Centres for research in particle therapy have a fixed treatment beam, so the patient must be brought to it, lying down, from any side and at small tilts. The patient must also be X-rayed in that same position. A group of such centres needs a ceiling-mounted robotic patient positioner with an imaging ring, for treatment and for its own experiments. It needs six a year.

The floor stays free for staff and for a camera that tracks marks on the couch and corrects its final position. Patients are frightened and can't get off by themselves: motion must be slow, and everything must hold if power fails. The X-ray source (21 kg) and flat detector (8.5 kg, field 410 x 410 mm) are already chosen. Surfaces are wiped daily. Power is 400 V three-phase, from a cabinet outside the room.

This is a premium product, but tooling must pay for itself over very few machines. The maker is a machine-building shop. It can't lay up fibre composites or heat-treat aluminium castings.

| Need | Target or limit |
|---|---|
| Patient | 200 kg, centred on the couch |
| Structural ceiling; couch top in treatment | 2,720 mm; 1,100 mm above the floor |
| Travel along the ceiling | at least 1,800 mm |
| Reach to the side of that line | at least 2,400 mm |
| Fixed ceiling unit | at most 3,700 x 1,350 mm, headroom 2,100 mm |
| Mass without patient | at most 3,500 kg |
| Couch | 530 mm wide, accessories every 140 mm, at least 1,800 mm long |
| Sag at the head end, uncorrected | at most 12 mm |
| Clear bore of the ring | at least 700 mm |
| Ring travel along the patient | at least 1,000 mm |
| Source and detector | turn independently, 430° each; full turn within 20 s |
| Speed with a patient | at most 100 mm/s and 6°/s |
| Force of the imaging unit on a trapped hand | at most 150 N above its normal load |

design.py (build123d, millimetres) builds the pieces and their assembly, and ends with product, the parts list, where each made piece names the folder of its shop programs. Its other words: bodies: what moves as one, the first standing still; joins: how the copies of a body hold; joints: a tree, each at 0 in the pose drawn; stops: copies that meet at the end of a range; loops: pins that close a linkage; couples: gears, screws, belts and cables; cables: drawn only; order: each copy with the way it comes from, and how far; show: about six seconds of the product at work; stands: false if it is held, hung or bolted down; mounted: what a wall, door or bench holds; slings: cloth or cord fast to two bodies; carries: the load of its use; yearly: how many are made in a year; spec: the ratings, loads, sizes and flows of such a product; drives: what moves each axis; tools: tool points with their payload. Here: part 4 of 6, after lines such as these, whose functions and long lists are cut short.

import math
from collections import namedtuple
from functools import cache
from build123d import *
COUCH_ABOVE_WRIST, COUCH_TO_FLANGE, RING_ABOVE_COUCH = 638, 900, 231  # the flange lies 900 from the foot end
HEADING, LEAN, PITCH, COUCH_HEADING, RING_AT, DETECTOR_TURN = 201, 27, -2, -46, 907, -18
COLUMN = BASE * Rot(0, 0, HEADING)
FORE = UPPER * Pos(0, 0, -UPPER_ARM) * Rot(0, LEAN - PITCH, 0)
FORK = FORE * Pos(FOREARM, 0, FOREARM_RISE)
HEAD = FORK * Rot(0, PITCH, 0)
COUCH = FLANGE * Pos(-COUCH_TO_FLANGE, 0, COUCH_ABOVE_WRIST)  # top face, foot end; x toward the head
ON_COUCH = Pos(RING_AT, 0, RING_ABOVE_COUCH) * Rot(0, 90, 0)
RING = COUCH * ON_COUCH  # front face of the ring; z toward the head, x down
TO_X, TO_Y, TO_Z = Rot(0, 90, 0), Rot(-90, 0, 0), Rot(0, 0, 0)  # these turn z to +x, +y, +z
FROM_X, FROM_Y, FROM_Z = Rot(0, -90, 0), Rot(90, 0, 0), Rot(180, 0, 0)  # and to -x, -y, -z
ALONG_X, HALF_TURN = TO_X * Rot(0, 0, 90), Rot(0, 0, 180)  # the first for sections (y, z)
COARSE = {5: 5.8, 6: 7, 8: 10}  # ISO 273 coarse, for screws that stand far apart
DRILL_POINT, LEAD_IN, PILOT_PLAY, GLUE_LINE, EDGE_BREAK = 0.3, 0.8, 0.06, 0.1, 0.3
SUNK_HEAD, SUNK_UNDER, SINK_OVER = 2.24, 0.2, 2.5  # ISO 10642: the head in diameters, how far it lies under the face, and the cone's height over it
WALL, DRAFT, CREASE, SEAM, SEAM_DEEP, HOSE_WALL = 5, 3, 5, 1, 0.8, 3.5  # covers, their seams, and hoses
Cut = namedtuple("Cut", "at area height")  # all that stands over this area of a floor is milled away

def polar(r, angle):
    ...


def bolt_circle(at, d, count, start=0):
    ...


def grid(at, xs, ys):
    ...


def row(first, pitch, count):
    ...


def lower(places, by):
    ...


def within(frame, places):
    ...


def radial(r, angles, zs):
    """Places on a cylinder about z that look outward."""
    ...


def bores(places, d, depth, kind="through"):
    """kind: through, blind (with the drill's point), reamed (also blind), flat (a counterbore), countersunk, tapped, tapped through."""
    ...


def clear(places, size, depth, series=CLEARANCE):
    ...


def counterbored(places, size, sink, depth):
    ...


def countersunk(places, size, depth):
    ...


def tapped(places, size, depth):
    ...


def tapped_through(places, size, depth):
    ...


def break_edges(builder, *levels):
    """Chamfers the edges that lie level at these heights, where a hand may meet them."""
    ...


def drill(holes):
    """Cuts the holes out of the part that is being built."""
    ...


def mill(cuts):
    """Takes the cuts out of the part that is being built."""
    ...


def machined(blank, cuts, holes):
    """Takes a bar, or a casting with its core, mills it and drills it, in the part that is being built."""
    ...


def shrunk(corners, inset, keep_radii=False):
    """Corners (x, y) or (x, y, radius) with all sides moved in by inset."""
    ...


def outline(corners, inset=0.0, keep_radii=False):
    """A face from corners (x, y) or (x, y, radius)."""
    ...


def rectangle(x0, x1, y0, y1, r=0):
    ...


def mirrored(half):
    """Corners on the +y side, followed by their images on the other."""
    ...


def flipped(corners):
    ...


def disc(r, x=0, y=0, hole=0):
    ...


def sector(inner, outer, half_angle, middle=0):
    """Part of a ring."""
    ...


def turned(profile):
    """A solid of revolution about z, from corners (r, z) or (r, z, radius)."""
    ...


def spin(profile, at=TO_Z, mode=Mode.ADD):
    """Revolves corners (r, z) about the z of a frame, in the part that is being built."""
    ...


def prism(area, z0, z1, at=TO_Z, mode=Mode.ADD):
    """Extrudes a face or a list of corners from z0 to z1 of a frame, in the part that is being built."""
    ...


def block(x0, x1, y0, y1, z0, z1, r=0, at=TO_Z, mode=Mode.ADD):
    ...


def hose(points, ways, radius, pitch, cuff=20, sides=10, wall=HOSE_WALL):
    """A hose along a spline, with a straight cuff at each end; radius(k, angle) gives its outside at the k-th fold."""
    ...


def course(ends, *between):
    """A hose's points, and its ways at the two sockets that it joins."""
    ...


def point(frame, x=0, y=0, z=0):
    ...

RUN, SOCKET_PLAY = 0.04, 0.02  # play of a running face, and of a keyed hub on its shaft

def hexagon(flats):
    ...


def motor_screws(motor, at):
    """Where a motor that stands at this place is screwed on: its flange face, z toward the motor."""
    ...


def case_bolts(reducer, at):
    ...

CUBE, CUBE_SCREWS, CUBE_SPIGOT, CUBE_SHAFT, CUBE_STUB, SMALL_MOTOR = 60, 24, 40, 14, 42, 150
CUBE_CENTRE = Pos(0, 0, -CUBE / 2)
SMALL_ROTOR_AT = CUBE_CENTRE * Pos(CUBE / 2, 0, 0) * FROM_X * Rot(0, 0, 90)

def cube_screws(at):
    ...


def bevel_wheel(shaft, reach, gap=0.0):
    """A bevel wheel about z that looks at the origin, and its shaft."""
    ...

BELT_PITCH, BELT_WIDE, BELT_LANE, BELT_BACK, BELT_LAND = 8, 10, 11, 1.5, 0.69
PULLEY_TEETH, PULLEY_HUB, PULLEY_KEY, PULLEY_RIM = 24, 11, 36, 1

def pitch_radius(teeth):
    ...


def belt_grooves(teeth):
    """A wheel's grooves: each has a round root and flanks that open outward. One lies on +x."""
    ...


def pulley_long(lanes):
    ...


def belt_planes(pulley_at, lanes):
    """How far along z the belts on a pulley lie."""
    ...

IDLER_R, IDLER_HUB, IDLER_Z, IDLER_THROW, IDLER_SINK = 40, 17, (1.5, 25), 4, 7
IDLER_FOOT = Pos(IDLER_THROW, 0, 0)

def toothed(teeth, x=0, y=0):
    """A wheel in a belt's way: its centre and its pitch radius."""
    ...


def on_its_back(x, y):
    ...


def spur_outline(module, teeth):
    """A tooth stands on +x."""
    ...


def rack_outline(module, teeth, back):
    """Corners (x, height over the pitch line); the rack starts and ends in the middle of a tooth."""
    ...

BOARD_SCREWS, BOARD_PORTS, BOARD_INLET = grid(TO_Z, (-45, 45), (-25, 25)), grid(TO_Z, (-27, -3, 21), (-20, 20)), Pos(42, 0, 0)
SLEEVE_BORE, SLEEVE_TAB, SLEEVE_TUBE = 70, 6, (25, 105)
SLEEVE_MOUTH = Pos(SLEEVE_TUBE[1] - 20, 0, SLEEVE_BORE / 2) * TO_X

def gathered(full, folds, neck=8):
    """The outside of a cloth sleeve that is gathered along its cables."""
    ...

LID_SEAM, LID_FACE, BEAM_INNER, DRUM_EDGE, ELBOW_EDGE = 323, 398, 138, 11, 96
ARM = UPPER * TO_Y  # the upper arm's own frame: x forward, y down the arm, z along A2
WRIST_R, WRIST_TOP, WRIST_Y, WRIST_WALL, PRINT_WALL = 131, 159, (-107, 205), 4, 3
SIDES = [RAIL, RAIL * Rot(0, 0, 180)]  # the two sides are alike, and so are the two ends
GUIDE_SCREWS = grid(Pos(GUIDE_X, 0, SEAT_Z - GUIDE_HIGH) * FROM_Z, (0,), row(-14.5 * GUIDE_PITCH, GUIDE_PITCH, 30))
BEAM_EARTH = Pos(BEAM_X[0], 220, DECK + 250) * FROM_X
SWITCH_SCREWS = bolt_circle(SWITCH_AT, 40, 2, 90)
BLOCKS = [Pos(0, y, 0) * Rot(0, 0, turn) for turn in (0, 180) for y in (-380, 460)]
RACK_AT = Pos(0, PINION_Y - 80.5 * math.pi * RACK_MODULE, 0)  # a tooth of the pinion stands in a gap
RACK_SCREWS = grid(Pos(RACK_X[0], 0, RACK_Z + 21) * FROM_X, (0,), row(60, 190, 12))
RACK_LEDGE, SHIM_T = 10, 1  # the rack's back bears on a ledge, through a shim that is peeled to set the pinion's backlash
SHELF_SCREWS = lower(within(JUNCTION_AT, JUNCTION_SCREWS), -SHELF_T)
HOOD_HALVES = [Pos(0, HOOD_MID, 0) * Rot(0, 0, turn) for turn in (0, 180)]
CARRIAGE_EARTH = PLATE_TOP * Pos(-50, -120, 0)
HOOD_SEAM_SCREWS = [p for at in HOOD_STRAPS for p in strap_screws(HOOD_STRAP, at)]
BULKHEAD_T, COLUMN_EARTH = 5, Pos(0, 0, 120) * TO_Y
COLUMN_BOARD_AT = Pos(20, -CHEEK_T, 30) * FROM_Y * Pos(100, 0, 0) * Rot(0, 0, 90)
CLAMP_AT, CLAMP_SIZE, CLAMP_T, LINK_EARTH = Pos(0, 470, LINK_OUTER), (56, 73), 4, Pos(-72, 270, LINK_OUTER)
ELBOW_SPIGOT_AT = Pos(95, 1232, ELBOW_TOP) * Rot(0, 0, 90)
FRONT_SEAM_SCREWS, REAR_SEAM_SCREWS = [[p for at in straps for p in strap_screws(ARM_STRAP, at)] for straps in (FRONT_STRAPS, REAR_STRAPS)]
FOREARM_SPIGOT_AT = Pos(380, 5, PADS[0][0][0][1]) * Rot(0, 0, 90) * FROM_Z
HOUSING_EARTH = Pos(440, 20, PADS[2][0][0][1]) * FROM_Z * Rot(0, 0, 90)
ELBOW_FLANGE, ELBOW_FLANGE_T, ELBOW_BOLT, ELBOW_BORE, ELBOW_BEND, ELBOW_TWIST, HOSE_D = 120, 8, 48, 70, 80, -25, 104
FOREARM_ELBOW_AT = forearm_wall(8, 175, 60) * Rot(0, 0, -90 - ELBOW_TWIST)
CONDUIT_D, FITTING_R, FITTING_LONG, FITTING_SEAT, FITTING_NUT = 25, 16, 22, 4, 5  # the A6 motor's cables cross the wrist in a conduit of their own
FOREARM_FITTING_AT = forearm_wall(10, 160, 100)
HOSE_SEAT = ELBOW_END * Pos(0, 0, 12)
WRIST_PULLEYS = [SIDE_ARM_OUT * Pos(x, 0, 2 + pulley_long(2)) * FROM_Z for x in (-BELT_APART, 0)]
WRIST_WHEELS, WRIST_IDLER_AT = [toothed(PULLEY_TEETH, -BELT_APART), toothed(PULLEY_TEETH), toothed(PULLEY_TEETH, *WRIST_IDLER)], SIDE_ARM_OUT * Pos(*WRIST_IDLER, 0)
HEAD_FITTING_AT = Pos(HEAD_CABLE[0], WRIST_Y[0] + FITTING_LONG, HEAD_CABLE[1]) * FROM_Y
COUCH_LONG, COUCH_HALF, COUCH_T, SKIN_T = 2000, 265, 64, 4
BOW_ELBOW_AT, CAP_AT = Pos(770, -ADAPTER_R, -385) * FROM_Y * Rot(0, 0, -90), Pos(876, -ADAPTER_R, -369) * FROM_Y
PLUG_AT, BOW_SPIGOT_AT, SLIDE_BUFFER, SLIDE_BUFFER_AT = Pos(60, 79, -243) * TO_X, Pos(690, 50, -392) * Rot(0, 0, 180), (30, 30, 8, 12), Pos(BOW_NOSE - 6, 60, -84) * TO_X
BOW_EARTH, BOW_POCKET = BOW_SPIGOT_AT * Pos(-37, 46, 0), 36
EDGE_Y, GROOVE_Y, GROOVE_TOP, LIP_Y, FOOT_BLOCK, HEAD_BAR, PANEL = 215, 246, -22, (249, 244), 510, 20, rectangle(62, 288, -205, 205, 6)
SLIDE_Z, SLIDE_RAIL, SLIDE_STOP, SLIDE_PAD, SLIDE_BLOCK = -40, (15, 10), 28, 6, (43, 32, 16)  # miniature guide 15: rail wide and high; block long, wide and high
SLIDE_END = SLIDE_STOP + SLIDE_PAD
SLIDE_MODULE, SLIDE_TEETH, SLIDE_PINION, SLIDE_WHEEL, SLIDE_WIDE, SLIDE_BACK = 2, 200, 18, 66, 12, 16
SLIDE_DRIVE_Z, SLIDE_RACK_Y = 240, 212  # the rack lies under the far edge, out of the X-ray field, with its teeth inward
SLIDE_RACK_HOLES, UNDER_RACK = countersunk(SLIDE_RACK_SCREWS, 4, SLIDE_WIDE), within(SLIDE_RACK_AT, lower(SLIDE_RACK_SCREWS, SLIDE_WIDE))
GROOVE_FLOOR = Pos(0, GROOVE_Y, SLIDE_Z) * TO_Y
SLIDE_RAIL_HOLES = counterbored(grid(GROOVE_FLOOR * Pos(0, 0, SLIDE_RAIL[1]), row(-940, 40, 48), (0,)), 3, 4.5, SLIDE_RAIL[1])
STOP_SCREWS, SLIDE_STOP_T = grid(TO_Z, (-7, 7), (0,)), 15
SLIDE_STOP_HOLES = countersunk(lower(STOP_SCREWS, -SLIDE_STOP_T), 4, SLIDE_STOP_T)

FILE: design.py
def slide_section(play=0.0):
    w, h = SLIDE_RAIL[0] / 2 + play, SLIDE_RAIL[1] + play
    return mirrored([(0, w), (5.5 + play, w), (6.7, w - 1.2 + play), (7.9 - play, w), (h, w)])


def make_slide_rail():
    half = COUCH_LONG / 2 - SLIDE_END
    with BuildPart() as rail:
        prism(slide_section(), -half, half, Pos(0, GROOVE_Y, SLIDE_Z) * ALONG_X)
        drill(SLIDE_RAIL_HOLES)
    return rail.part


SLIDE_BLOCK_SCREWS = grid(GROOVE_FLOOR * Pos(0, 0, SLIDE_BLOCK[2]), (-10, 10), (-12.5, 12.5))
SLIDE_BLOCK_HOLES = tapped(SLIDE_BLOCK_SCREWS, 3, 5)


def make_slide_block():
    long, wide, high = SLIDE_BLOCK
    with BuildPart() as body:
        block(-long / 2, long / 2, -wide / 2, wide / 2, 4, high, at=GROOVE_FLOOR)
        prism(slide_section(RUN), -long, long, Pos(0, GROOVE_Y, SLIDE_Z) * ALONG_X, Mode.SUBTRACT)
        drill(SLIDE_BLOCK_HOLES)
    return body.part


def stop_body(long, holes=()):
    with BuildPart() as stop:
        block(-long / 2, long / 2, -SLIDE_RAIL[0] / 2, SLIDE_RAIL[0] / 2, 0, SLIDE_STOP_T)
        if holes:
            drill(holes)
    return stop.part


def make_slide_stop():
    return stop_body(SLIDE_STOP, SLIDE_STOP_HOLES)


def make_slide_pad():
    return stop_body(SLIDE_PAD)


def make_slide_rack():
    with BuildPart() as rack:
        prism(rack_outline(SLIDE_MODULE, SLIDE_TEETH, SLIDE_BACK), -SLIDE_WIDE / 2, SLIDE_WIDE / 2, FROM_Y)
        drill(SLIDE_RACK_HOLES)
    return rack.part


HOSE_ENDS = FORE.inverse() * COUCH * BOW_ELBOW_AT * HOSE_SEAT, FOREARM_ELBOW_AT * HOSE_SEAT  # in the forearm's frame
HOSE_COURSE = course(HOSE_ENDS, (1478, -128, 105), (1385, -210, 12), (1235, -240, -22), (1000, -245, -5), (760, -250, 42))
CONDUIT_FITTINGS = [FORE * FOREARM_FITTING_AT, HEAD * HEAD_FITTING_AT]
CONDUIT_COURSE = course([FORE.inverse() * at * Pos(0, 0, FITTING_SEAT) for at in CONDUIT_FITTINGS], (820, -222, 122), (960, -262, 118), (1150, -262, 128), (1268, -205, 138))


def make_wrist_hose():
    """A concertina: it lies at 1,240 and draws out to 1,950; a turn of A6 by 120 degrees takes 1,500."""
    with BuildPart() as conduit:
        add(hose(*HOSE_COURSE, lambda k, angle: HOSE_D / 2 - 9 * (k % 2), 7, 26, 1))
    return conduit.part


def make_wrist_conduit():
    with BuildPart() as conduit:
        add(hose(*CONDUIT_COURSE, lambda k, angle: CONDUIT_D / 2 - k % 2, 8, 20, 1, 2))
    return conduit.part


# ---------------------------------------------------------------- imaging ring, in its own frame
# Each race of the two bearings slides on to a milled seat and is clamped against a shoulder; the seats are shorter than the narrowest race, so that each clamp bears on its race.
RING_BORE, RING_OUT, RING_WIDE, FRONT_R, FRONT_T, REAR_R, REAR_T = 385, 468, 200, 465, 12, 454, 7
BAND_IN, DETECTOR_Z, SOURCE_Z, TUBE_R, LAP_Z, SLEEVE_IN = 458, (-90, -14), (-157, -92), 394.5, (-111, -91), 396
BEARING_WIDE, SEAT_PLAY, NIP, RACE_SHOULDER, CLAMP_RING_T = 25, 0.01, 0.25, 5, 5
DETECTOR_BEARING, DETECTOR_BEARING_Z, SOURCE_BEARING, SOURCE_BEARING_Z = (810, 860, BEARING_WIDE), (-45, -45 + BEARING_WIDE), (842, 892, BEARING_WIDE), (-142, -142 + BEARING_WIDE)
DETECTOR_SEATS, SOURCE_SEATS = [(size[0] / 2 - SEAT_PLAY, size[1] / 2 + SEAT_PLAY) for size in (DETECTOR_BEARING, SOURCE_BEARING)]
DETECTOR_TEETH, SOURCE_TEETH, DETECTOR_WEB, SOURCE_WEB = 317, 341, (-74, -66), SOURCE_BEARING_Z[0] - 8
REAR_FACE, SKIRT_Z = REAR_T - RING_WIDE, SOURCE_Z[0] - 2
DETECTOR_TRACK = (REAR_FACE + 1, REAR_FACE + 2 + BELT_LANE)
SOURCE_TRACK = (DETECTOR_TRACK[1], DETECTOR_TRACK[1] + 2 * BELT_LANE + 0.5)
COLLAR_R, COLLAR_FRONT, COLLAR_CIRCLE = (407, SOURCE_BEARING[0] / 2, 424.5), -76, 414
RING_DRIVES = [Pos(460, s * 242, -RING_WIDE) * Rot(0, 0, s * 157) for s in (1, -1)]  # for the detector, and for the source
RING_PULLEYS = [RING_DRIVES[0] * HALF_TURN * Pos(0, 0, REAR_T + 0.5 + pulley_long(1)) * FROM_Z, RING_DRIVES[1] * HALF_TURN * Pos(0, 0, REAR_T + 1)]
RING_BELTS = [[Pos(0, 0, z) for z in belt_planes(at, lanes)] for lanes, at in enumerate(RING_PULLEYS, 1)]
IDLER_PAD, IDLER_SPOTS = 10, [polar(480, 35.2), polar(482, -35.6)]  # an idler wraps each belt half round its pulley
RING_IDLERS = [Pos(*spot, REAR_FACE + pad) for spot, pad in zip(IDLER_SPOTS, (0, IDLER_PAD))]
RING_WHEELS = [[toothed(teeth), *[toothed(PULLEY_TEETH, *tuple(at.position)[:2]), on_its_back(*spot)][::s]] for teeth, at, spot, s in zip((DETECTOR_TEETH, SOURCE_TEETH), RING_DRIVES, IDLER_SPOTS, (1, -1))]
GAUGE_PIN = Pos(0, 0, -154) * TO_X  # a pin of 4 through the bottom of the bore zeroes both rings


def gauge_hole(inner, outer):
    return bores([GAUGE_PIN * Pos(0, 0, inner) * FROM_Z], 4, outer - inner)


Clamp = namedtuple("Clamp", "radii at circle count size")  # at: the face that bears on the race, z away from it
DETECTOR_INNER_CLAMP = Clamp((TUBE_R + 0.5, DETECTOR_SEATS[0] + RACE_SHOULDER), Pos(0, 0, DETECTOR_BEARING_Z[0]) * FROM_Z, 800, 18, 3)
DETECTOR_OUTER_CLAMP = Clamp((DETECTOR_SEATS[1] - RACE_SHOULDER, 443), Pos(0, 0, DETECTOR_BEARING_Z[1]), 874, 16, 4)
SOURCE_CLAMP = Clamp((SOURCE_SEATS[1] - RACE_SHOULDER, BAND_IN - 0.5), Pos(0, 0, SOURCE_BEARING_Z[1]), 904, 16, 4)


def clamp_screws(clamp, z):
    return bolt_circle(clamp.at * Pos(0, 0, z), clamp.circle, clamp.count)


def clamp_holes(clamp):
    """The detector's outer ring is tapped, for screws that come through the web from behind."""
    return (tapped_through if clamp is DETECTOR_OUTER_CLAMP else countersunk)(clamp_screws(clamp, CLAMP_RING_T), clamp.size, CLAMP_RING_T)


def make_clamp_ring(clamp):
    with BuildPart() as ring:
        prism(disc(clamp.radii[1], hole=clamp.radii[0]), 0, CLAMP_RING_T, clamp.at)
        drill(clamp_holes(clamp))
    return ring.part


LAP_R, LAP_SCREWS = (RING_BORE + TUBE_R) / 2, [at * FROM_Z for at in radial(RING_BORE, row(15, 30, 12), [sum(LAP_Z) / 2])]
CRADLE_SCREWS = [Pos(*polar(r, s * a), 0) for s in (-1, 1) for r, angles in ((416, (8, 16, 24, 38, 49)), (438, (4, 12, 20, 31, 44, 54))) for a in angles]
FRONT_CARRIER_HOLES = tapped_through(CRADLE_SCREWS, 6, FRONT_T) + countersunk(LAP_SCREWS, 3, LAP_R - RING_BORE) + tapped(clamp_screws(DETECTOR_INNER_CLAMP, -NIP), 3, 9)


@cache
def front_carrier_blank():
    seat, lap, (z0, z1) = DETECTOR_SEATS[0], LAP_R - GLUE_LINE, DETECTOR_BEARING_Z
    with BuildPart() as carrier:
        spin([(RING_BORE, 0), (FRONT_R, 0), (FRONT_R, -FRONT_T), (seat + RACE_SHOULDER, -FRONT_T), (seat + RACE_SHOULDER, z1), (seat, z1), (seat, z0 + NIP), (TUBE_R, z0 + NIP), (TUBE_R, LAP_Z[1]), (lap, LAP_Z[1]), (lap, LAP_Z[0]), (RING_BORE, LAP_Z[0])])
    return carrier.part


def make_front_carrier():
    with BuildPart() as carrier:
        add(front_carrier_blank())
        break_edges(carrier, 0)
        chamfer(carrier.edges().filter_by(GeomType.CIRCLE).group_by(SortBy.RADIUS)[-1].sort_by(Axis.Z)[0], EDGE_BREAK)
        drill(FRONT_CARRIER_HOLES)
    return carrier.part


COLLAR_SCREWS = [Pos(*polar(COLLAR_CIRCLE + 1.5, a), REAR_FACE) * FROM_Z for a in (11, 27, 62, 100, 140, 180, 220, 260, 295, 322, 340)]
RING_CABLES, CABLE_APART, CABLE_HOLE = [(22, -83), (32, -102)], 1.4, 8  # angle and z of the plugs of the detector's and the source's cable guide
RING_CABLE_HOLES = [[Pos(*polar(COLLAR_CIRCLE, a + k * CABLE_APART), REAR_FACE) * FROM_Z for k in ks] for (a, _), ks in zip(RING_CABLES, ((-1, 1), (-1, 0, 1)))]
EAR_PLATE, EAR_POST = mirrored([(250, 352), (503, 286, 10), (503, 199, 10), (475, 199, 12), (475, 100)]), 45
EAR_POSTS = [Pos(x, s * y, REAR_FACE) for s in (1, -1) for x, y in ((496, 208), (494, 276))]
HOUSING_SCREWS = [Pos(x, y, -RING_WIDE) * FROM_Z for x, y in ((400, 212), (266, 338), (462, 32))]
EAR_EDGE, EAR_BOSS = Vector(*EAR_PLATE[1][:2]) - Vector(*EAR_PLATE[0]), 12
EAR_SCREWS = [Location(Plane((EAR_PLATE[0][0] + 0.3 * EAR_EDGE.X, s * (EAR_PLATE[0][1] + 0.3 * EAR_EDGE.Y), REAR_FACE - REAR_T / 2), (0, 0, 1), (-EAR_EDGE.Y, s * EAR_EDGE.X, 0))) for s in (1, -1)]
EAR_HOLES = countersunk(lower(EAR_SCREWS, -EAR_BOSS), 3, EAR_BOSS)
RING_BOARD_AT, RING_EARTH = Pos(428, 112, -RING_WIDE) * FROM_Z * Rot(0, 0, 90), Pos(404, -150, -RING_WIDE) * FROM_Z


def both_ears(places):
    return [Pos(0, -2 * p.position.Y * s, 0) * p for s in (0, 1) for p in places]


REAR_CARRIER_HOLES = (
    clear(lower(COLLAR_SCREWS, -REAR_T), 5, REAR_T) + bores(lower(sum(RING_CABLE_HOLES, []), -REAR_T), CABLE_HOLE, REAR_T) + tapped_through([p for at in RING_DRIVES for p in cube_screws(at)], 5, REAR_T)
    + tapped_through([p * Pos(0, 0, -REAR_T) * FROM_Z for p in EAR_POSTS] + both_ears(HOUSING_SCREWS), 4, REAR_T) + tapped_through(within(RING_BOARD_AT, BOARD_SCREWS), 3, REAR_T)
    + tapped_through([RING_EARTH, RING_IDLERS[0] * IDLER_FOOT], 6, REAR_T) + tapped([RING_IDLERS[1] * IDLER_FOOT], 6, 11)
    + tapped_through(lower(LAP_SCREWS, LAP_R - RING_BORE), 3, TUBE_R - LAP_R) + tapped(EAR_SCREWS, 3, 10) + gauge_hole(RING_BORE, TUBE_R)
)


@cache
def rear_carrier_blank():
    with BuildPart() as carrier:
        prism(disc(REAR_R), -RING_WIDE, REAR_FACE)
        prism(EAR_PLATE, -RING_WIDE, REAR_FACE)
        fillet([e for e in carrier.edges().filter_by(Axis.Z) if 250 < e.center().X < 400], 12)
        prism(sector(REAR_R - 6, REAR_R, 131, 180), REAR_FACE, SKIRT_Z)
        prism(disc(TUBE_R), REAR_FACE, LAP_Z[1])
        prism(disc(RING_BORE), -RING_WIDE, 0, mode=Mode.SUBTRACT)
        prism(disc(LAP_R), LAP_Z[0], 0, mode=Mode.SUBTRACT)
        prism(disc(IDLER_HUB + IDLER_THROW), -IDLER_PAD, 0, RING_IDLERS[1])
        for at in RING_DRIVES:
            prism(disc((CUBE_SPIGOT + PILOT_PLAY) / 2), 0, REAR_T, at, Mode.SUBTRACT)
    return carrier.part


def make_rear_carrier():
    with BuildPart() as carrier:
        add(rear_carrier_blank())
        break_edges(carrier, -RING_WIDE, SKIRT_Z)
        drill(REAR_CARRIER_HOLES)
    return carrier.part


GUIDE_TURN, GUIDE_BAND, GUIDE_LUG, GUIDE_RING, GUIDE_PLAY, GUIDE_PLUG = 190, (2, 14), 8, 7, 0.5, 17  # the angle of its bight comes first, half the width of its plug last
CABLE_GUIDES = [Rot(0, 0, a) * Pos(0, 0, z) for a, z in RING_CABLES]
GUIDE_RINGS = [Rot(0, 0, a) * Pos(0, 0, z) for a, (_, z) in zip((0, -4), RING_CABLES)]
GUIDE_SCREW, GUIDE_RING_SCREW = radial(COLLAR_R[1], [4.5], [0])[0] * FROM_Z, radial(BAND_IN, [0], [0])[0]
COLLAR_FACE = SOURCE_BEARING_Z[1] - NIP
DRUM_SCREWS = bolt_circle(Pos(0, 0, COLLAR_FRONT), 2 * COLLAR_CIRCLE, 10, 8)
COLLAR_WINDOWS = [(-4, 10), (46.5, 9.5)]  # middle and half angle: the detector's belt runs through these
COLLAR_HOLES = tapped(COLLAR_SCREWS, 5, 12) + tapped(lower(DRUM_SCREWS, COLLAR_FRONT - COLLAR_FACE), 4, 12) + bores(sum(RING_CABLE_HOLES, []), CABLE_HOLE, COLLAR_FACE - REAR_FACE) + gauge_hole(COLLAR_R[0], COLLAR_R[2])
DRUM_HOLES = (
    countersunk(DRUM_SCREWS, 4, COLLAR_FRONT - SOURCE_BEARING_Z[1]) + countersunk([at * GUIDE_SCREW * Pos(0, 0, COLLAR_R[1] - COLLAR_R[0]) for at in CABLE_GUIDES], 4, COLLAR_R[1] - COLLAR_R[0])
    + [h for holes, (_, z) in zip(RING_CABLE_HOLES, RING_CABLES) for h in bores(lower(holes, SOURCE_BEARING_Z[1] - REAR_FACE), CABLE_HOLE, z - GUIDE_BAND[1] / 2 - SOURCE_BEARING_Z[1])]
)


def make_bearing_collar():
    inner, _, shoulder = COLLAR_R
    with BuildPart() as collar:
        spin([(inner, REAR_FACE), (shoulder, REAR_FACE), (shoulder, SOURCE_BEARING_Z[0]), (SOURCE_SEATS[0], SOURCE_BEARING_Z[0]), (SOURCE_SEATS[0], COLLAR_FACE), (inner, COLLAR_FACE)])
        for middle, half in COLLAR_WINDOWS:
            prism(sector(inner - 5, shoulder + 5, half, middle), REAR_FACE, DETECTOR_TRACK[1], mode=Mode.SUBTRACT)
        drill(COLLAR_HOLES)
    return collar.part


def make_guide_drum():
    """It clamps the source bearing's inner race, and the two cable bands roll on it; their plugs lie in its notches."""
    (inner, outer, shoulder), z = COLLAR_R, SOURCE_BEARING_Z[1]
    with BuildPart() as drum:
        spin([(inner, z), (shoulder, z), (shoulder, z + CLAMP_RING_T), (outer, z + CLAMP_RING_T), (outer, COLLAR_FRONT), (inner, COLLAR_FRONT)])
        for at in CABLE_GUIDES:
            block(inner - 5, outer + 5, -GUIDE_PLUG - 0.5, GUIDE_PLUG + 0.5, -GUIDE_BAND[1] / 2, 50, at=at, mode=Mode.SUBTRACT)
        drill(DRUM_HOLES)
    return drum.part


SADDLE_ANGLE, DETECTOR_SADDLE, SOURCE_SADDLE, SADDLE_Z = 35, 514, 532, (-90, 18, 130)
DETECTOR_BOLTS, SOURCE_BOLTS = radial(RING_OUT, (-28, -12, 12, 28), (-28, -54)), radial(RING_OUT, (-30, -18, -9, 9, 18, 30), (-124,))
SADDLE_STOPS = radial(RING_OUT, [-SADDLE_ANGLE - 0.5], (-72, -54))  # the detector's saddle is pushed against the heads of two screws
OUTLET_ANGLES, OUTLET_D = [(2.5, 5.5), (-1, 1, 3)], 11  # where the cables leave the two rings, each through a rubber bushing
OUTLETS = [radial(RING_OUT, angles, [z]) for angles, (_, z) in zip(OUTLET_ANGLES, RING_CABLES)]
OUTLET_BUSHING = (7.2, OUTLET_D - GLUE_LINE, RING_OUT - BAND_IN - 0.5)
DETECTOR_BAND_HOLES, SOURCE_BAND_HOLES = [countersunk(lower([at * GUIDE_RING_SCREW], BAND_IN - RING_OUT), 4, RING_OUT - BAND_IN) + bores(outlets, OUTLET_D, RING_OUT - BAND_IN) for at, outlets in zip(GUIDE_RINGS, OUTLETS)]
DETECTOR_TIP, SOURCE_TIP, SOURCE_IN = pitch_radius(DETECTOR_TEETH) - BELT_LAND, pitch_radius(SOURCE_TEETH) - BELT_LAND, COLLAR_R[2] + 2
DETECTOR_CLAMP_HOLES = countersunk([p * FROM_Z for p in clamp_screws(DETECTOR_OUTER_CLAMP, DETECTOR_WEB[0] - DETECTOR_BEARING_Z[1])], 4, DETECTOR_BEARING_Z[1] - DETECTOR_WEB[0])
DETECTOR_RING_HOLES = tapped_through(DETECTOR_BOLTS, 8, RING_OUT - BAND_IN) + tapped(SADDLE_STOPS, 4, 6) + DETECTOR_BAND_HOLES + DETECTOR_CLAMP_HOLES + gauge_hole(SLEEVE_IN, DETECTOR_TIP)
SOURCE_RING_HOLES = tapped(SOURCE_BOLTS, 8, 13) + SOURCE_BAND_HOLES + tapped(clamp_screws(SOURCE_CLAMP, -NIP), 4, 10) + gauge_hole(SOURCE_IN, SOURCE_TIP)


@cache
def detector_ring_blank():
    (z0, z1), seat, (back, front), boss_r = DETECTOR_Z, DETECTOR_SEATS[1], DETECTOR_BEARING_Z, DETECTOR_OUTER_CLAMP.radii[1]
    shoulder, room = seat - RACE_SHOULDER, back - CLAMP_RING_T - 2
    with BuildPart() as ring:
        spin([
            (RING_OUT, z1), (BAND_IN, z1), (BAND_IN, DETECTOR_WEB[1]), (boss_r, DETECTOR_WEB[1]), (boss_r, front - NIP), (seat, front - NIP), (seat, back), (shoulder, back), (shoulder, room),
            (SLEEVE_IN, room), (SLEEVE_IN, DETECTOR_TRACK[0]), (DETECTOR_TIP, DETECTOR_TRACK[0]), (DETECTOR_TIP, DETECTOR_WEB[0]), (BAND_IN, DETECTOR_WEB[0]), (BAND_IN, z0), (RING_OUT, z0),
        ])
    return ring.part


@cache
def source_ring_blank():
    (z0, z1), seat, (back, front) = SOURCE_Z, SOURCE_SEATS[1], SOURCE_BEARING_Z
    with BuildPart() as ring:
        spin([
            (RING_OUT, z1), (BAND_IN, z1), (BAND_IN, front - NIP), (seat, front - NIP), (seat, back), (seat - RACE_SHOULDER, back), (seat - RACE_SHOULDER, back - 2),
            (SOURCE_IN, back - 2), (SOURCE_IN, SOURCE_TRACK[0]), (SOURCE_TIP, SOURCE_TRACK[0]), (SOURCE_TIP, SOURCE_WEB), (BAND_IN, SOURCE_WEB), (BAND_IN, z0), (RING_OUT, z0),
        ])
    return ring.part


def toothed_ring(blank, band, teeth, track, holes):
    """A turning ring, with the belt's grooves over the length of its track."""
    with BuildPart() as ring:
        add(blank)
        break_edges(ring, *band)
        prism(belt_grooves(teeth), *track, mode=Mode.SUBTRACT)
        drill(holes)
    return ring.part


def make_detector_ring():
    return toothed_ring(detector_ring_blank(), DETECTOR_Z, DETECTOR_TEETH, DETECTOR_TRACK, DETECTOR_RING_HOLES)


def make_source_ring():
    return toothed_ring(source_ring_blank(), SOURCE_Z, SOURCE_TEETH, SOURCE_TRACK, SOURCE_RING_HOLES)


GUIDE_HOLES, GUIDE_RING_HOLES = tapped_through([GUIDE_SCREW], 4, GUIDE_LUG), tapped_through([GUIDE_RING_SCREW], 4, GUIDE_RING)


def make_cable_band():
    """The rotary cable guide's flat cable, which rolls between the drum and the guide ring."""
    (t, wide), inner, bight = GUIDE_BAND, COLLAR_R[1], (BAND_IN - GUIDE_RING - COLLAR_R[1]) / 2 - RUN
    with BuildPart() as band:
        prism(sector(inner, inner + t, GUIDE_TURN / 2, GUIDE_TURN / 2), -wide / 2, wide / 2)
        prism(sector(inner + t / 2, inner + GUIDE_LUG, 4, 2), -wide / 2, wide / 2)
        block(COLLAR_R[0] + 1, inner + t, -GUIDE_PLUG, GUIDE_PLUG, -wide / 2, wide / 2)
        prism(sector(bight - t, bight, 90, 90), -wide / 2, wide / 2, Rot(0, 0, GUIDE_TURN) * Pos(inner + bight, 0, 0))
        drill(GUIDE_HOLES)
    return band.part


def make_guide_ring():
    with BuildPart() as ring:
        prism(disc(BAND_IN - GUIDE_PLAY, hole=BAND_IN - GUIDE_RING), -GUIDE_BAND[1] / 2, GUIDE_BAND[1] / 2)
        prism(sector(BAND_IN - 2, BAND_IN, 1.5), -GUIDE_BAND[1] / 2, GUIDE_BAND[1] / 2)
        drill(GUIDE_RING_HOLES)
    return ring.part


EAR, EAR_Z, WAIST, WAIST_Z = [(238, 368, 6), (511, 294, 12), (511, 192, 6), (238, 192)], (-297, REAR_FACE + EAR_POST), 489, -240
EAR_SEAM, EAR_LAND = 313, 1.5  # the slanted wall meets the ring with this land
EAR_SLANT = Rot(0, 0, math.degrees(math.atan2(EAR[1][1] - EAR[0][1], EAR[1][0] - EAR[0][0])))
EAR_STEPS = [(REAR_R + 1, -RING_WIDE - 0.01), (RING_OUT + 2, SOURCE_Z[0] - 1)]  # (r, z): room for the rear carrier and for the source ring
RING_SPIGOT_AT, SLIDE_CABLE = Pos(434, -75, WAIST_Z) * FROM_Z, (370, 50)


def make_ring_housing(side):
    """Covers the ring's drive and belt on the +y (1) or -y (-1) side."""
    t, flank = PRINT_WALL, point(EAR_SLANT.inverse(), *EAR[0][:2])[1]

    def hull(inset, past):
        with BuildPart() as body:
            prism(outline(EAR, inset), EAR_Z[0] + inset, EAR_Z[1] + past)
            block(300, WAIST - inset, SEAM / 2 - past, 230, WAIST_Z + inset, EAR_Z[1] + past)
            prism(disc(RING_BORE + 1 + inset), -400, 0, mode=Mode.SUBTRACT)
        return body.part

    with BuildPart() as housing:
        add(hull(0, 0))
        block(EAR_SEAM - SEAM / 2, EAR_SEAM + SEAM / 2, EAR[2][1], 400, -400, 0, mode=Mode.SUBTRACT)
        add(hull(SEAM_DEEP, 0))
        add(hull(t, 5), mode=Mode.SUBTRACT)
        prism(disc(4), GLUE_LINE, EAR_BOSS - 1, EAR_SCREWS[0])
        drill(EAR_HOLES[:1])
        backs = [at * Pos(0, 0, -RING_WIDE - (EAR_Z[0] if at.position.Y > EAR[2][1] else WAIST_Z)) for at in HOUSING_SCREWS]
        for at, back in zip(HOUSING_SCREWS, backs):
            prism(disc(8), 0, at.position.Z - back.position.Z - 1, at)
        for r, z in EAR_STEPS:
            prism(disc(r), z, 0, mode=Mode.SUBTRACT)
            block(0, math.sqrt(r**2 - (flank - EAR_LAND) ** 2), flank - t, flank + 1, z, 0, at=EAR_SLANT, mode=Mode.SUBTRACT)
        for at, back in zip(HOUSING_SCREWS, backs):
            drill(bores([back], 10, at.position.Z - back.position.Z - 6, "flat") + clear([at * Pos(0, 0, 6)], 4, 6))
        if side > 0:
            prism(disc(7, 220, SLIDE_CABLE[1]), SLIDE_CABLE[0], 400, TO_X, Mode.SUBTRACT)
        else:
            mirror(about=Plane.XZ, mode=Mode.REPLACE)
            prism(disc(SLEEVE_BORE / 2), 0, 32, RING_SPIGOT_AT)
            prism(disc(SLEEVE_BORE / 2 - 4), -t, 32, RING_SPIGOT_AT, Mode.SUBTRACT)
    return housing.part


EAR_FRONT_T = 2


def make_housing_front():
    with BuildPart() as plate:
        prism(mirrored([*EAR[:3], (WAIST, EAR[2][1], 3)]), EAR_Z[1], EAR_Z[1] + EAR_FRONT_T)
        prism(disc(RING_OUT + 2), -RING_WIDE, 0, mode=Mode.SUBTRACT)
        drill(clear(lower(EAR_POSTS, -EAR_POST - EAR_FRONT_T), 4, EAR_FRONT_T))
    return plate.part


BOW_COURSE = course((BOW_SPIGOT_AT * SLEEVE_MOUTH, ON_COUCH * RING_SPIGOT_AT * Pos(0, 0, 12)), (510, 22, -336), (390, 35, -326), (285, 84, -316), (210, 96, -274), (208, 74, -212), (292, 18, -172), (430, -68, -168), (560, -76, -192))


def make_bow_sleeve():
    with BuildPart() as sleeve:
        add(hose(*BOW_COURSE, gathered(44, 3, 0), 28))
    return sleeve.part


# The cradle that carries the ring on the couch's rails
UNDER_COUCH, CRESCENT_T, CRESCENT_R, PAN_T, CRADLE_LONG, KEEL_Y, CRADLE_END_T = RING_ABOVE_COUCH + COUCH_T + 3, 15, 450, 6, 333, (19, 29), 4
CHEEK_Y, HORN_Y = GROOVE_Y + SLIDE_BLOCK[2] + PAN_T, COUCH_HALF + 4  # no finger fits between the horns and the couch
PAN = [(RING_ABOVE_COUCH - GROOVE_TOP + 1, CHEEK_Y), (298, CHEEK_Y, 12), (352, 190, 12), (388, 98, 12)]
SLIDE_BLOCKS = [Pos(RING_AT + z, 0, 0) * Rot(0, 0, turn) for turn in (0, 180) for z in (50, 300)]
BLOCK_FACES = [ON_COUCH.inverse() * at * GROOVE_FLOOR * Pos(0, 0, SLIDE_BLOCK[2]) for at in SLIDE_BLOCKS]
CHEEK_SCREWS = lower([ON_COUCH.inverse() * at * p for at in SLIDE_BLOCKS for p in SLIDE_BLOCK_SCREWS], -PAN_T)
# The blocks' seats are milled once the pan is welded, and a shim behind each block is peeled to the rails' gauge.
PAN_CUTS = [Cut(Pos(RING_ABOVE_COUCH - SLIDE_Z + SLIDE_BLOCK[1] / 2 + 1, 0, at.position.Z) * FROM_X, outline(rectangle(-31, 31, at.position.Y - 20 * s, at.position.Y + SHIM_T * s, 8.5)), 40) for at in BLOCK_FACES for s in [math.copysign(1, at.position.Y)]]
# The slide's drive stands on a bed: the gearmotor's pinion turns a wheel, and that runs in the rack. The bed is pushed over to set the backlash.
BED_X, BED_Y, KEEL_Z = (UNDER_COUCH + SLIDE_WIDE - 1, UNDER_COUCH + SLIDE_WIDE + 9), (KEEL_Y[0] - 4, SLIDE_RACK_Y - 4), (CRESCENT_T + 6, CRADLE_LONG)
SLIDE_WHEEL_Y, SLIDE_GEAR = SLIDE_RACK_Y - SLIDE_MODULE * SLIDE_WHEEL / 2, (2, SLIDE_WIDE + 1)  # the gears' faces, over the bed
SLIDE_DRIVE_AT = Pos(BED_X[1], SLIDE_WHEEL_Y - SLIDE_MODULE * (SLIDE_WHEEL + SLIDE_PINION) / 2, SLIDE_DRIVE_Z) * FROM_X * HALF_TURN
SLIDE_ROTOR_AT, SLIDE_WHEEL_AT = SMALL_ROTOR_AT * Rot(0, 0, 90), Pos(BED_X[0], SLIDE_WHEEL_Y, SLIDE_DRIVE_Z) * FROM_X * Rot(0, 0, 90)
STUD_RING_R, STUD = 20, (16, 9)

KEEL_SCREWS = grid(Pos(PAN[-1][0] - PAN_T, sum(KEEL_Y) / 2, 0) * TO_X, (-60, -170, -305), (0,))
BED_SCREWS = grid(Pos(BED_X[0], sum(KEEL_Y) / 2, 0) * FROM_X, (45, 130, 200, 290), (0,))
BED_FRONT_SCREWS = grid(Pos(sum(BED_X) / 2, 0, CRESCENT_T) * FROM_Z, (0,), (-100, -185))
CRADLE_END_SCREWS = [Pos(x, y, CRADLE_LONG) for x, y in ((365, sum(KEEL_Y) / 2), (sum(BED_X) / 2, 60), (sum(BED_X) / 2, 185))]
END_SWITCH, END_SWITCHES = (28, 8, 16), [Pos(BED_X[0] + 4, BED_Y[1], SLIDE_DRIVE_Z + z) * TO_Y * Rot(0, 0, 90) for z in (-71, 75)]  # each looks at the rack, and loses it 5 before the slide's buffer
END_SWITCH_SCREWS = grid(TO_Z, (-8, 8), (0,))
CRESCENT_BUSHING, CRESCENT_BUSHING_AT = (7, 11 - GLUE_LINE, CRESCENT_T, 2), Pos(*SLIDE_CABLE, CRESCENT_T)
CRESCENT_HOLES = countersunk(lower(CRADLE_SCREWS, -CRESCENT_T), 6, CRESCENT_T) + bores([CRESCENT_BUSHING_AT], 11, CRESCENT_T) + bores(lower(BED_FRONT_SCREWS, -CRESCENT_T), 6, CRESCENT_T)
PAN_HOLES = clear(CHEEK_SCREWS, 3, PAN_T) + bores(lower(KEEL_SCREWS, -PAN_T), 6, PAN_T)
KEEL_HOLES = tapped(lower(KEEL_SCREWS, SHIM_T) + CRADLE_END_SCREWS[:1] + lower(BED_SCREWS, BED_X[1] - BED_X[0]), 5, 12)
BED_HOLES = (
    countersunk(BED_SCREWS, 5, BED_X[1] - BED_X[0]) + countersunk([p * FROM_Z * Pos(0, 0, BED_X[1] - BED_X[0]) for p in cube_screws(SLIDE_DRIVE_AT)], 5, BED_X[1] - BED_X[0])
    + tapped(BED_FRONT_SCREWS + CRADLE_END_SCREWS[1:], 5, 12) + tapped([at * p for at in END_SWITCHES for p in END_SWITCH_SCREWS], 3, 8) + tapped_through([SLIDE_WHEEL_AT], STUD[0], BED_X[1] - BED_X[0])
)
RACK_WAY = [(UNDER_COUCH, SLIDE_RACK_Y + SLIDE_BACK + 2), (UNDER_COUCH + SLIDE_WIDE - 1, SLIDE_RACK_Y + SLIDE_BACK + 2, 2), (UNDER_COUCH + SLIDE_WIDE - 1, SLIDE_RACK_Y - 4, 2), (UNDER_COUCH, SLIDE_RACK_Y - 4)]


def make_cradle_crescent():
    side = [(500, 420), (243, 420), (243, HORN_Y, 4), (PAN[0][0], HORN_Y), (PAN[0][0], CHEEK_Y - PAN_T), (UNDER_COUCH, CHEEK_Y - PAN_T)]
    with BuildPart() as crescent:
        prism([*side, *RACK_WAY, *flipped(side)], 0, CRESCENT_T)
        prism(disc(CRESCENT_R), 0, CRESCENT_T, mode=Mode.INTERSECT)
        drill(CRESCENT_HOLES)
    return crescent.part


@cache
def pan_sheet():
    outside = mirrored(PAN)
    inside = [(PAN[0][0], math.copysign(CHEEK_Y - PAN_T, y)) if k in (0, 7) else (x, y, r) for k, (x, y, r) in enumerate(shrunk(outside, PAN_T))]
    with BuildPart() as pan:
        prism(outside + inside[::-1], CRESCENT_T, CRADLE_LONG)
    return pan.part


def make_cradle_pan():
    with BuildPart() as pan:
        machined((pan_sheet(), None), PAN_CUTS, PAN_HOLES)
    return pan.part


GUSSETS = [Pos(PAN[0][0] - PAN_T / 2, 0, 0) * Rot(0, 0, turn) for turn in (0, 180)]


def make_cradle_gusset():
    """It stands on the pan's edge, and ties it to the crescent's horn."""
    inner = COUCH_HALF + 1
    with BuildPart() as gusset:
        prism([(inner, CRESCENT_T), (inner + 50, CRESCENT_T), (inner + 12, 110, 150), (inner + 8, 205, 4), (inner, 205)], -PAN_T / 2, PAN_T / 2, ALONG_X)
    return gusset.part


def make_block_shim():
    long, wide, _ = SLIDE_BLOCK
    with BuildPart() as shim:
        block(-long / 2, long / 2, -wide / 2, wide / 2, 0, SHIM_T)
        drill(clear(lower(within((GROOVE_FLOOR * Pos(0, 0, SLIDE_BLOCK[2])).inverse(), SLIDE_BLOCK_SCREWS), -SHIM_T), 3, SHIM_T))
    return shim.part


def make_cradle_keel():
    with BuildPart() as keel:
        block(BED_X[1], PAN[-1][0] - PAN_T - SHIM_T, *KEEL_Y, *KEEL_Z)
        drill(KEEL_HOLES)
    return keel.part


def make_keel_shim():
    with BuildPart() as shim:
        block(PAN[-1][0] - PAN_T - SHIM_T, PAN[-1][0] - PAN_T, *KEEL_Y, *KEEL_Z)
        drill(clear(KEEL_SCREWS, 5, SHIM_T))
    return shim.part


def make_drive_bed():
    with BuildPart() as bed:
        prism(rectangle(CRESCENT_T, CRADLE_LONG, *BED_Y), -BED_X[1], -BED_X[0], FROM_X)
        prism(disc((CUBE_SPIGOT + PILOT_PLAY) / 2), 0, BED_X[1] - BED_X[0], SLIDE_DRIVE_AT, Mode.SUBTRACT)
        drill(BED_HOLES)
    return bed.part


def make_cradle_end():
    side = [(PAN[1][0], CHEEK_Y), *PAN[2:]]
    with BuildPart() as plate:
        prism(mirrored(side) + RACK_WAY[::-1], CRADLE_LONG, CRADLE_LONG + CRADLE_END_T)
        drill(bores(lower(CRADLE_END_SCREWS, -CRADLE_END_T), 6, CRADLE_END_T))
    return plate.part


def make_slide_drive_output():
    """The gearbox's shaft and its hardened pinion are one."""
    z0, z1 = [BED_X[1] - BED_X[0] + z for z in SLIDE_GEAR]
    with BuildPart() as shaft:
        spin(bevel_wheel(CUBE_SHAFT, CUBE / 2 + z0), CUBE_CENTRE)
        prism(spur_outline(SLIDE_MODULE, SLIDE_PINION), z0, z1)
    return shaft.part


def stud_profile(play=0.0):
    (z0, z1), r = SLIDE_GEAR, 13 + play
    return [(0, 0), (r, 0), (r, z0 + 2 - play), (r + 3, z0 + 2 - play), (r + 3, z1 - 2 + play), (r, z1 - 2 + play), (r, z1), (0, z1)]


def make_wheel_stud():
    with BuildPart() as stud:
        spin(stud_profile())
        prism(disc(STUD[0] / 2), -STUD[1], 0)
        prism(hexagon(8), SLIDE_GEAR[1] - 6, SLIDE_GEAR[1], mode=Mode.SUBTRACT)
    return stud.part


def make_wheel_ring():
    with BuildPart() as ring:
        prism(disc(STUD_RING_R), *SLIDE_GEAR)
        spin(stud_profile(RUN), mode=Mode.SUBTRACT)
    return ring.part


SLIDE_WHEEL_PRESS = 0.04


def make_slide_wheel():
    with BuildPart() as wheel:
        prism(spur_outline(SLIDE_MODULE, SLIDE_WHEEL), *SLIDE_GEAR)
        prism(disc(STUD_RING_R - SLIDE_WHEEL_PRESS / 2), *SLIDE_GEAR, mode=Mode.SUBTRACT)
    return wheel.part


def make_end_switch():
    long, thick, wide = END_SWITCH
    with BuildPart() as switch:
        block(-long / 2, long / 2, -thick / 2, thick / 2, 0, wide, 1)
        drill(counterbored(lower(END_SWITCH_SCREWS, -wide), 3, 6, wide))
    return switch.part


# Detector arm, in the detector ring's frame
PANEL_X, TRAY_X, PANEL_HALF, PANEL_Z, ARM_Z, BELLY_TILT, BELLY_END = 415, (445, 460), 235, (75, 725), (20, 783), 3.6, 755
TONGUE_BOLTS = grid(Pos(TRAY_X[1], 0, 0) * FROM_X, (50, 105), (-110, 0, 110))
PANEL_SCREWS = grid(Pos(TRAY_X[0], 0, 0) * TO_X, (-380, -690), (-212, 212))
SADDLE_BORES = [Rot(0, 0, a) * Pos(488, 0, SADDLE_Z[2]) for a in OUTLET_ANGLES[0]]
DETECTOR_SADDLE_HOLES = countersunk(lower(DETECTOR_BOLTS, RING_OUT - DETECTOR_SADDLE), 8, DETECTOR_SADDLE - RING_OUT) + tapped(TONGUE_BOLTS, 8, 18)
DETECTOR_SADDLE_HOLES += bores(SADDLE_BORES, 20, SADDLE_Z[2] - RING_CABLES[0][1] - 4, "blind") + bores([at * FROM_Z for at in OUTLETS[0]], 10, 20, "blind")
DETECTOR_TRAY_HOLES = countersunk(lower(TONGUE_BOLTS, TRAY_X[0] - TRAY_X[1]), 8, TRAY_X[1] - TRAY_X[0]) + countersunk(lower(PANEL_SCREWS, TRAY_X[0] - TRAY_X[1]), 6, TRAY_X[1] - TRAY_X[0])
PANEL_HOLES = tapped(PANEL_SCREWS, 6, 12)


@cache
def detector_saddle_blank():
    z0, z1, z2 = SADDLE_Z
    with BuildPart() as saddle:
        prism(disc(DETECTOR_SADDLE).rotate(Axis.Z, 180), z1, z2)
        block(-600, TRAY_X[1], -600, 600, z1, z2, mode=Mode.SUBTRACT)
        prism(sector(RING_OUT, DETECTOR_SADDLE, SADDLE_ANGLE), z0, z1)
    return saddle.part


def make_detector_saddle():
    with BuildPart() as saddle:
        add(detector_saddle_blank())
        break_edges(saddle, SADDLE_Z[0], SADDLE_Z[2])
        drill(DETECTOR_SADDLE_HOLES)
    return saddle.part


def make_detector_tray():
    with BuildPart() as tray:
        block(-ARM_Z[1], -ARM_Z[0], -PANEL_HALF, PANEL_HALF, *TRAY_X, 12, TO_X)
        for z0, z1, half in ((150, 400, 165), (430, 700, 115)):  # lightened under the belly
            block(-z1, -z0, -half, half, *TRAY_X, 25, TO_X, Mode.SUBTRACT)
        drill(DETECTOR_TRAY_HOLES)
    return tray.part


def make_detector():
    with BuildPart() as panel:
        block(-PANEL_Z[1], -PANEL_Z[0], -PANEL_HALF, PANEL_HALF, PANEL_X, TRAY_X[0], 6, TO_X)
        block(-PANEL_Z[1] + 30, -PANEL_Z[1] + 440, -205, 205, PANEL_X, PANEL_X + 1, 4, TO_X, Mode.SUBTRACT)  # the field of 410 x 410
        drill(PANEL_HOLES)
    return panel.part


BELLY_AT = Pos(0, 0, SADDLE_Z[2]) * Rot(0, -BELLY_TILT, 0)


def make_detector_belly():
    with BuildPart() as belly:
        prism(disc(DETECTOR_SADDLE - 1, hole=DETECTOR_SADDLE - 1 - PRINT_WALL), -100, 800, BELLY_AT)
        block(TRAY_X[1] + GLUE_LINE, 600, -300, 300, SADDLE_Z[2] + SEAM, BELLY_END, mode=Mode.INTERSECT)
    return belly.part


# Source arm, in the source ring's frame
SOURCE_SADDLE_Z, ROOT_T, ROOT_TAPER, SOURCE_ARM_R, SOURCE_ARM_ANGLE, SOURCE_ARM_Z, FOCUS_Z, WINDOW_D = (-143, -93), 10, (-60, 120, 250), 524, 20.5, (40, 718), 550, 130
HEAD_X, HEAD_HALF, HEAD_FROM = (575, 738), 169, 340
ROOT_OUT = SOURCE_SADDLE + ROOT_T
ROOT_SCREWS = radial(SOURCE_SADDLE, (-16, -6, 6, 16), (70, 220))
SOURCE_SCREWS = grid(Pos(HEAD_X[0], 0, 0) * FROM_X, (390, 680), (-100, 100))
SOURCE_SINKS = lower(SOURCE_SCREWS, -60.5)
SOURCE_COVER_SCREWS = grid(Pos(HEAD_X[1] - PRINT_WALL, 0, 0) * TO_X, (-400, -660), (-100, 100))
# The source's cables lie under a lid in a pocket of the saddle, then in a closed duct that is let into the arm
POCKET_Y, POCKET_FLOOR, LID_T, LID_LEDGE, DUCT_SIZE, DUCT_Z, DUCT_WINDOW = (-18, 38), -130, 2, 4, (10, 20, 1), (-76, 415), 365
DUCT_X, SOURCE_EARTH = (SOURCE_SADDLE - DUCT_SIZE[0] - GLUE_LINE, SOURCE_SADDLE - GLUE_LINE), Pos(510, 26, POCKET_FLOOR) * HALF_TURN
DUCT_CUTS = [Cut(Pos(DUCT_X[0] + DUCT_SIZE[2] + 1, 0, 0) * TO_X, outline(rectangle(-DUCT_Z[1] - 10, -DUCT_WINDOW, *[s * (DUCT_SIZE[1] / 2 - DUCT_SIZE[2] - 1) for s in (-1, 1)], 4)), DUCT_SIZE[0])]
SOURCE_SADDLE_HOLES = clear(lower(SOURCE_BOLTS, RING_OUT - SOURCE_SADDLE), 8, SOURCE_SADDLE - RING_OUT) + tapped_through([SOURCE_EARTH], 6, POCKET_FLOOR - SOURCE_SADDLE_Z[0])
ROOT_HOLES = countersunk(lower(SOURCE_BOLTS, RING_OUT - ROOT_OUT), 8, ROOT_T) + countersunk(lower(ROOT_SCREWS, -ROOT_T), 6, ROOT_T)
SOURCE_ARM_HOLES = tapped_through(ROOT_SCREWS, 6, SOURCE_SADDLE - SOURCE_ARM_R) + countersunk(SOURCE_SINKS, 6, 10)
SOURCE_HOLES = tapped(SOURCE_SCREWS, 6, 18) + tapped(SOURCE_COVER_SCREWS, 5, 12)


def make_source_saddle():
    with BuildPart() as saddle:
        prism(sector(RING_OUT, SOURCE_SADDLE, SADDLE_ANGLE), *SOURCE_SADDLE_Z)
        block(RING_OUT - 10, SOURCE_SADDLE + 5, *POCKET_Y, POCKET_FLOOR, 0, mode=Mode.SUBTRACT)
        block(RING_OUT - 10, SOURCE_SADDLE + 5, POCKET_Y[0] - LID_LEDGE, POCKET_Y[1] + LID_LEDGE, SOURCE_SADDLE_Z[1] - LID_T, 0, mode=Mode.SUBTRACT)
        drill(SOURCE_SADDLE_HOLES)
    return saddle.part


def make_duct_lid():
    """Its hood covers the cables' bend and takes the end of the duct."""
    top, half, (x0, x1) = SOURCE_SADDLE_Z[1], DUCT_SIZE[1] / 2 + 0.2, DUCT_X
    with BuildPart() as lid:
        block(RING_OUT - 10, SOURCE_SADDLE, POCKET_Y[0] - LID_LEDGE + 0.3, POCKET_Y[1] + LID_LEDGE - 0.3, top - LID_T + GLUE_LINE, top)
        prism([(x0 - 9, top - 1), (x1, top - 1), (x1, DUCT_Z[0] + 8), (x0 - 2, DUCT_Z[0] + 8), (x0 - 4, top + 4)], -half - 2, half + 2, FROM_Y)
        prism([(x0 - 8, top - 3), (x1 + 1, top - 3), (x1 + 1, DUCT_Z[0] + 8), (x0 - 0.2, DUCT_Z[0] + 8), (x0 - 0.2, DUCT_Z[0] - 1), (x0 - 2.5, top + 3)], -half, half, FROM_Y, Mode.SUBTRACT)
        prism(disc(SOURCE_SADDLE - 0.3, hole=RING_OUT + 0.3), -200, 0, mode=Mode.INTERSECT)
    return lid.part


def duct_tube():
    with BuildPart() as tube:
        corners = rectangle(*DUCT_X, -DUCT_SIZE[1] / 2, DUCT_SIZE[1] / 2)
        prism(Face(outline(corners).outer_wire(), [outline(corners, DUCT_SIZE[2]).outer_wire()]), *DUCT_Z)
    return tube.part


def make_cable_duct():
    with BuildPart() as duct:
        add(duct_tube())
        mill(DUCT_CUTS)
    return duct.part


@cache
def root_sheet():
    stations = [(SOURCE_SADDLE_Z[0], SADDLE_ANGLE), (ROOT_TAPER[0], SADDLE_ANGLE), (ROOT_TAPER[1], SOURCE_ARM_ANGLE), (ROOT_TAPER[2], SOURCE_ARM_ANGLE)]
    with BuildPart() as plate:
        loft([outline([polar(400, -a), polar(800, -a), polar(800, a), polar(400, a)]).moved(Pos(0, 0, z)) for z, a in stations], ruled=True)
        prism(disc(ROOT_OUT, hole=SOURCE_SADDLE).rotate(Axis.Z, 180), -200, 300, mode=Mode.INTERSECT)
    return plate.part


def make_source_root():
    with BuildPart() as plate:
        add(root_sheet())
        drill(ROOT_HOLES)
    return plate.part


@cache
def source_arm_sheet():
    middle = (SOURCE_ARM_R + SOURCE_SADDLE) / 2
    with BuildPart() as arm:
        prism(sector(SOURCE_ARM_R, SOURCE_SADDLE, SOURCE_ARM_ANGLE), *SOURCE_ARM_Z)
        loft([Face(Wire([Edge.make_ellipse(WINDOW_D / 2, WINDOW_D / 2 * x / middle)])).moved(Pos(x, 0, FOCUS_Z) * TO_X) for x in (500, 545)], ruled=True, mode=Mode.SUBTRACT)
        prism(sector(500, 545, math.degrees((DUCT_SIZE[1] / 2 + 0.5) / SOURCE_ARM_R)), SOURCE_ARM_Z[0], DUCT_Z[1] + 0.5, mode=Mode.SUBTRACT)
    return arm.part


def make_source_arm():
    with BuildPart() as arm:
        add(source_arm_sheet())
        chamfer(arm.faces().sort_by(SortBy.AREA)[-2:].edges(), EDGE_BREAK)
        drill(SOURCE_ARM_HOLES)
    return arm.part


HEAD_PLAN = rectangle(-SOURCE_ARM_Z[1], -HEAD_FROM, -HEAD_HALF, HEAD_HALF, 22)
HEAD_SEAM = [(100, 300), (604, 300), (592, 520, 1200), (543, 740), (100, 740)]  # (r, z): it sweeps up toward the head end


def seam_body(inset):
    return turned(shrunk(HEAD_SEAM, inset)).rotate(Axis.Z, 180)


def make_collimator_housing():
    with BuildPart() as housing:
        prism(HEAD_PLAN, 480, HEAD_X[1], TO_X)
        add(seam_body(0), mode=Mode.INTERSECT)
        with BuildPart(mode=Mode.SUBTRACT):
            prism(outline(HEAD_PLAN, PRINT_WALL), 480, HEAD_X[1], TO_X)
            prism(disc(SOURCE_SADDLE + PRINT_WALL).rotate(Axis.Z, 180), 0, 800, mode=Mode.SUBTRACT)
        for at in SOURCE_SCREWS:
            prism(disc(11), 0, 80, at)
        block(-FOCUS_Z - 85, -HEAD_FROM - 12, -75, 75, 500, 600, 12, TO_X, Mode.SUBTRACT)
        prism(disc(SOURCE_SADDLE).rotate(Axis.Z, 180), 0, 800, mode=Mode.SUBTRACT)
        drill(clear(lower(SOURCE_SCREWS, -60), 6, 60))
    return housing.part


def make_xray_source():
    with BuildPart() as source:
        block(-700, -372, -150, 150, HEAD_X[0], HEAD_X[1] - PRINT_WALL, 20, TO_X)
        block(-FOCUS_Z - 80, -FOCUS_Z + 80, -70, 70, SOURCE_SADDLE + 3, HEAD_X[0], 10, TO_X)  # its jaws
        drill(SOURCE_HOLES)
    return source.part


def make_source_cover():
    with BuildPart() as cover:
        prism(HEAD_PLAN, 480, HEAD_X[1], TO_X)
        fillet(cover.faces().sort_by(Axis.X)[-1].edges(), 10)
        prism(outline(HEAD_PLAN, PRINT_WALL), 480, HEAD_X[1] - 10, TO_X, Mode.SUBTRACT)
        add(seam_body(-SEAM / 2), mode=Mode.SUBTRACT)
        prism(outline(HEAD_PLAN, 10), HEAD_X[0], HEAD_X[1] - PRINT_WALL, TO_X, Mode.SUBTRACT)
        for y in row(-120, 16, 16):  # vents, toward the ring
            block(HEAD_X[0] + 45, HEAD_X[1] - 30, y - 2.5, y + 2.5, HEAD_FROM - 1, HEAD_FROM + PRINT_WALL + 1, 2, mode=Mode.SUBTRACT)
        drill(clear(lower(SOURCE_COVER_SCREWS, -PRINT_WALL), 5, PRINT_WALL, COARSE))
    return cover.part


# ---------------------------------------------------------------- screws and spacers, in the room's frame: what they hold, their kind and size, their places
# All machine screws go in with medium thread locker, but for those of the covers and the earth wire.
def each(frames, places):
    return [frame * p for frame in frames for p in places]


def on_case(reducer, at):
    return lower(case_bolts(reducer, at), -reducer.thick)


def on_motor(motor, at):
    return lower(motor_screws(motor, at), -motor.flange)


def heads(holes):
    return lower([hole.at for hole in holes if hole.kind == "countersunk"], SUNK_UNDER)


def split(places, test):
    return [p for p in places if test(p.position)], [p for p in places if not test(p.position)]


GUIDE_FIXINGS = split(each(SIDES, lower(GUIDE_SCREWS, 17)), lambda p: any(abs(p.Y - at.position.Y) < 80 for at in BLOCKS))
HOOD_SEAM = split(within(HOOD_HALVES[0], HOOD_SEAM_SCREWS), lambda p: p.X > 0)
FRONT_SEAM, REAR_SEAM = [split(screws, lambda p: p.Z < LID_SEAM) for screws in (FRONT_SEAM_SCREWS, REAR_SEAM_SCREWS)]
BOARDS = [COLUMN * COLUMN_BOARD_AT, RING * RING_BOARD_AT]
SPIGOTS = [ARM * ELBOW_SPIGOT_AT, FORE * FOREARM_SPIGOT_AT, COUCH * BOW_SPIGOT_AT]
HOSE_ELBOWS = [FORE * FOREARM_ELBOW_AT, COUCH * BOW_ELBOW_AT]
PULLEYS = within(FORK, WRIST_PULLEYS) + within(RING, RING_PULLEYS)
GEARMOTORS = within(RING, [*RING_DRIVES, SLIDE_DRIVE_AT])
IDLERS = [FORK * WRIST_IDLER_AT, *within(RING, RING_IDLERS)]
EARTHS = {"frame": SIDES[1] * BEAM_EARTH, "carriage": CARRIAGE_EARTH, "column": COLUMN * COLUMN_EARTH, "upper arm": ARM * LINK_EARTH, "forearm": FORE * HOUSING_EARTH, "couch": COUCH * BOW_EARTH, "ring": RING * RING_EARTH, "source": RING * SOURCE_EARTH}
CAP, SUNK, BUTTON, BLACK, SET, TAP, SPACER = "Screw", "Countersunk screw", "Button screw", "Black screw", "Set screw", "Tapping screw", "Spacer"

FASTENERS = {
    "guide rails": (CAP, 12, 35, GUIDE_FIXINGS[1]),
    "under the blocks": (CAP, 12, 35, GUIDE_FIXINGS[0]),
    "racks": (CAP, 8, 45, within(RACK_AT, lower(RACK_SCREWS, 9))),
    "limit switches": (CAP, 5, 16, each(SIDES, lower(SWITCH_SCREWS, -6))),
    "junction box": (BUTTON, 6, 12, SHELF_SCREWS),
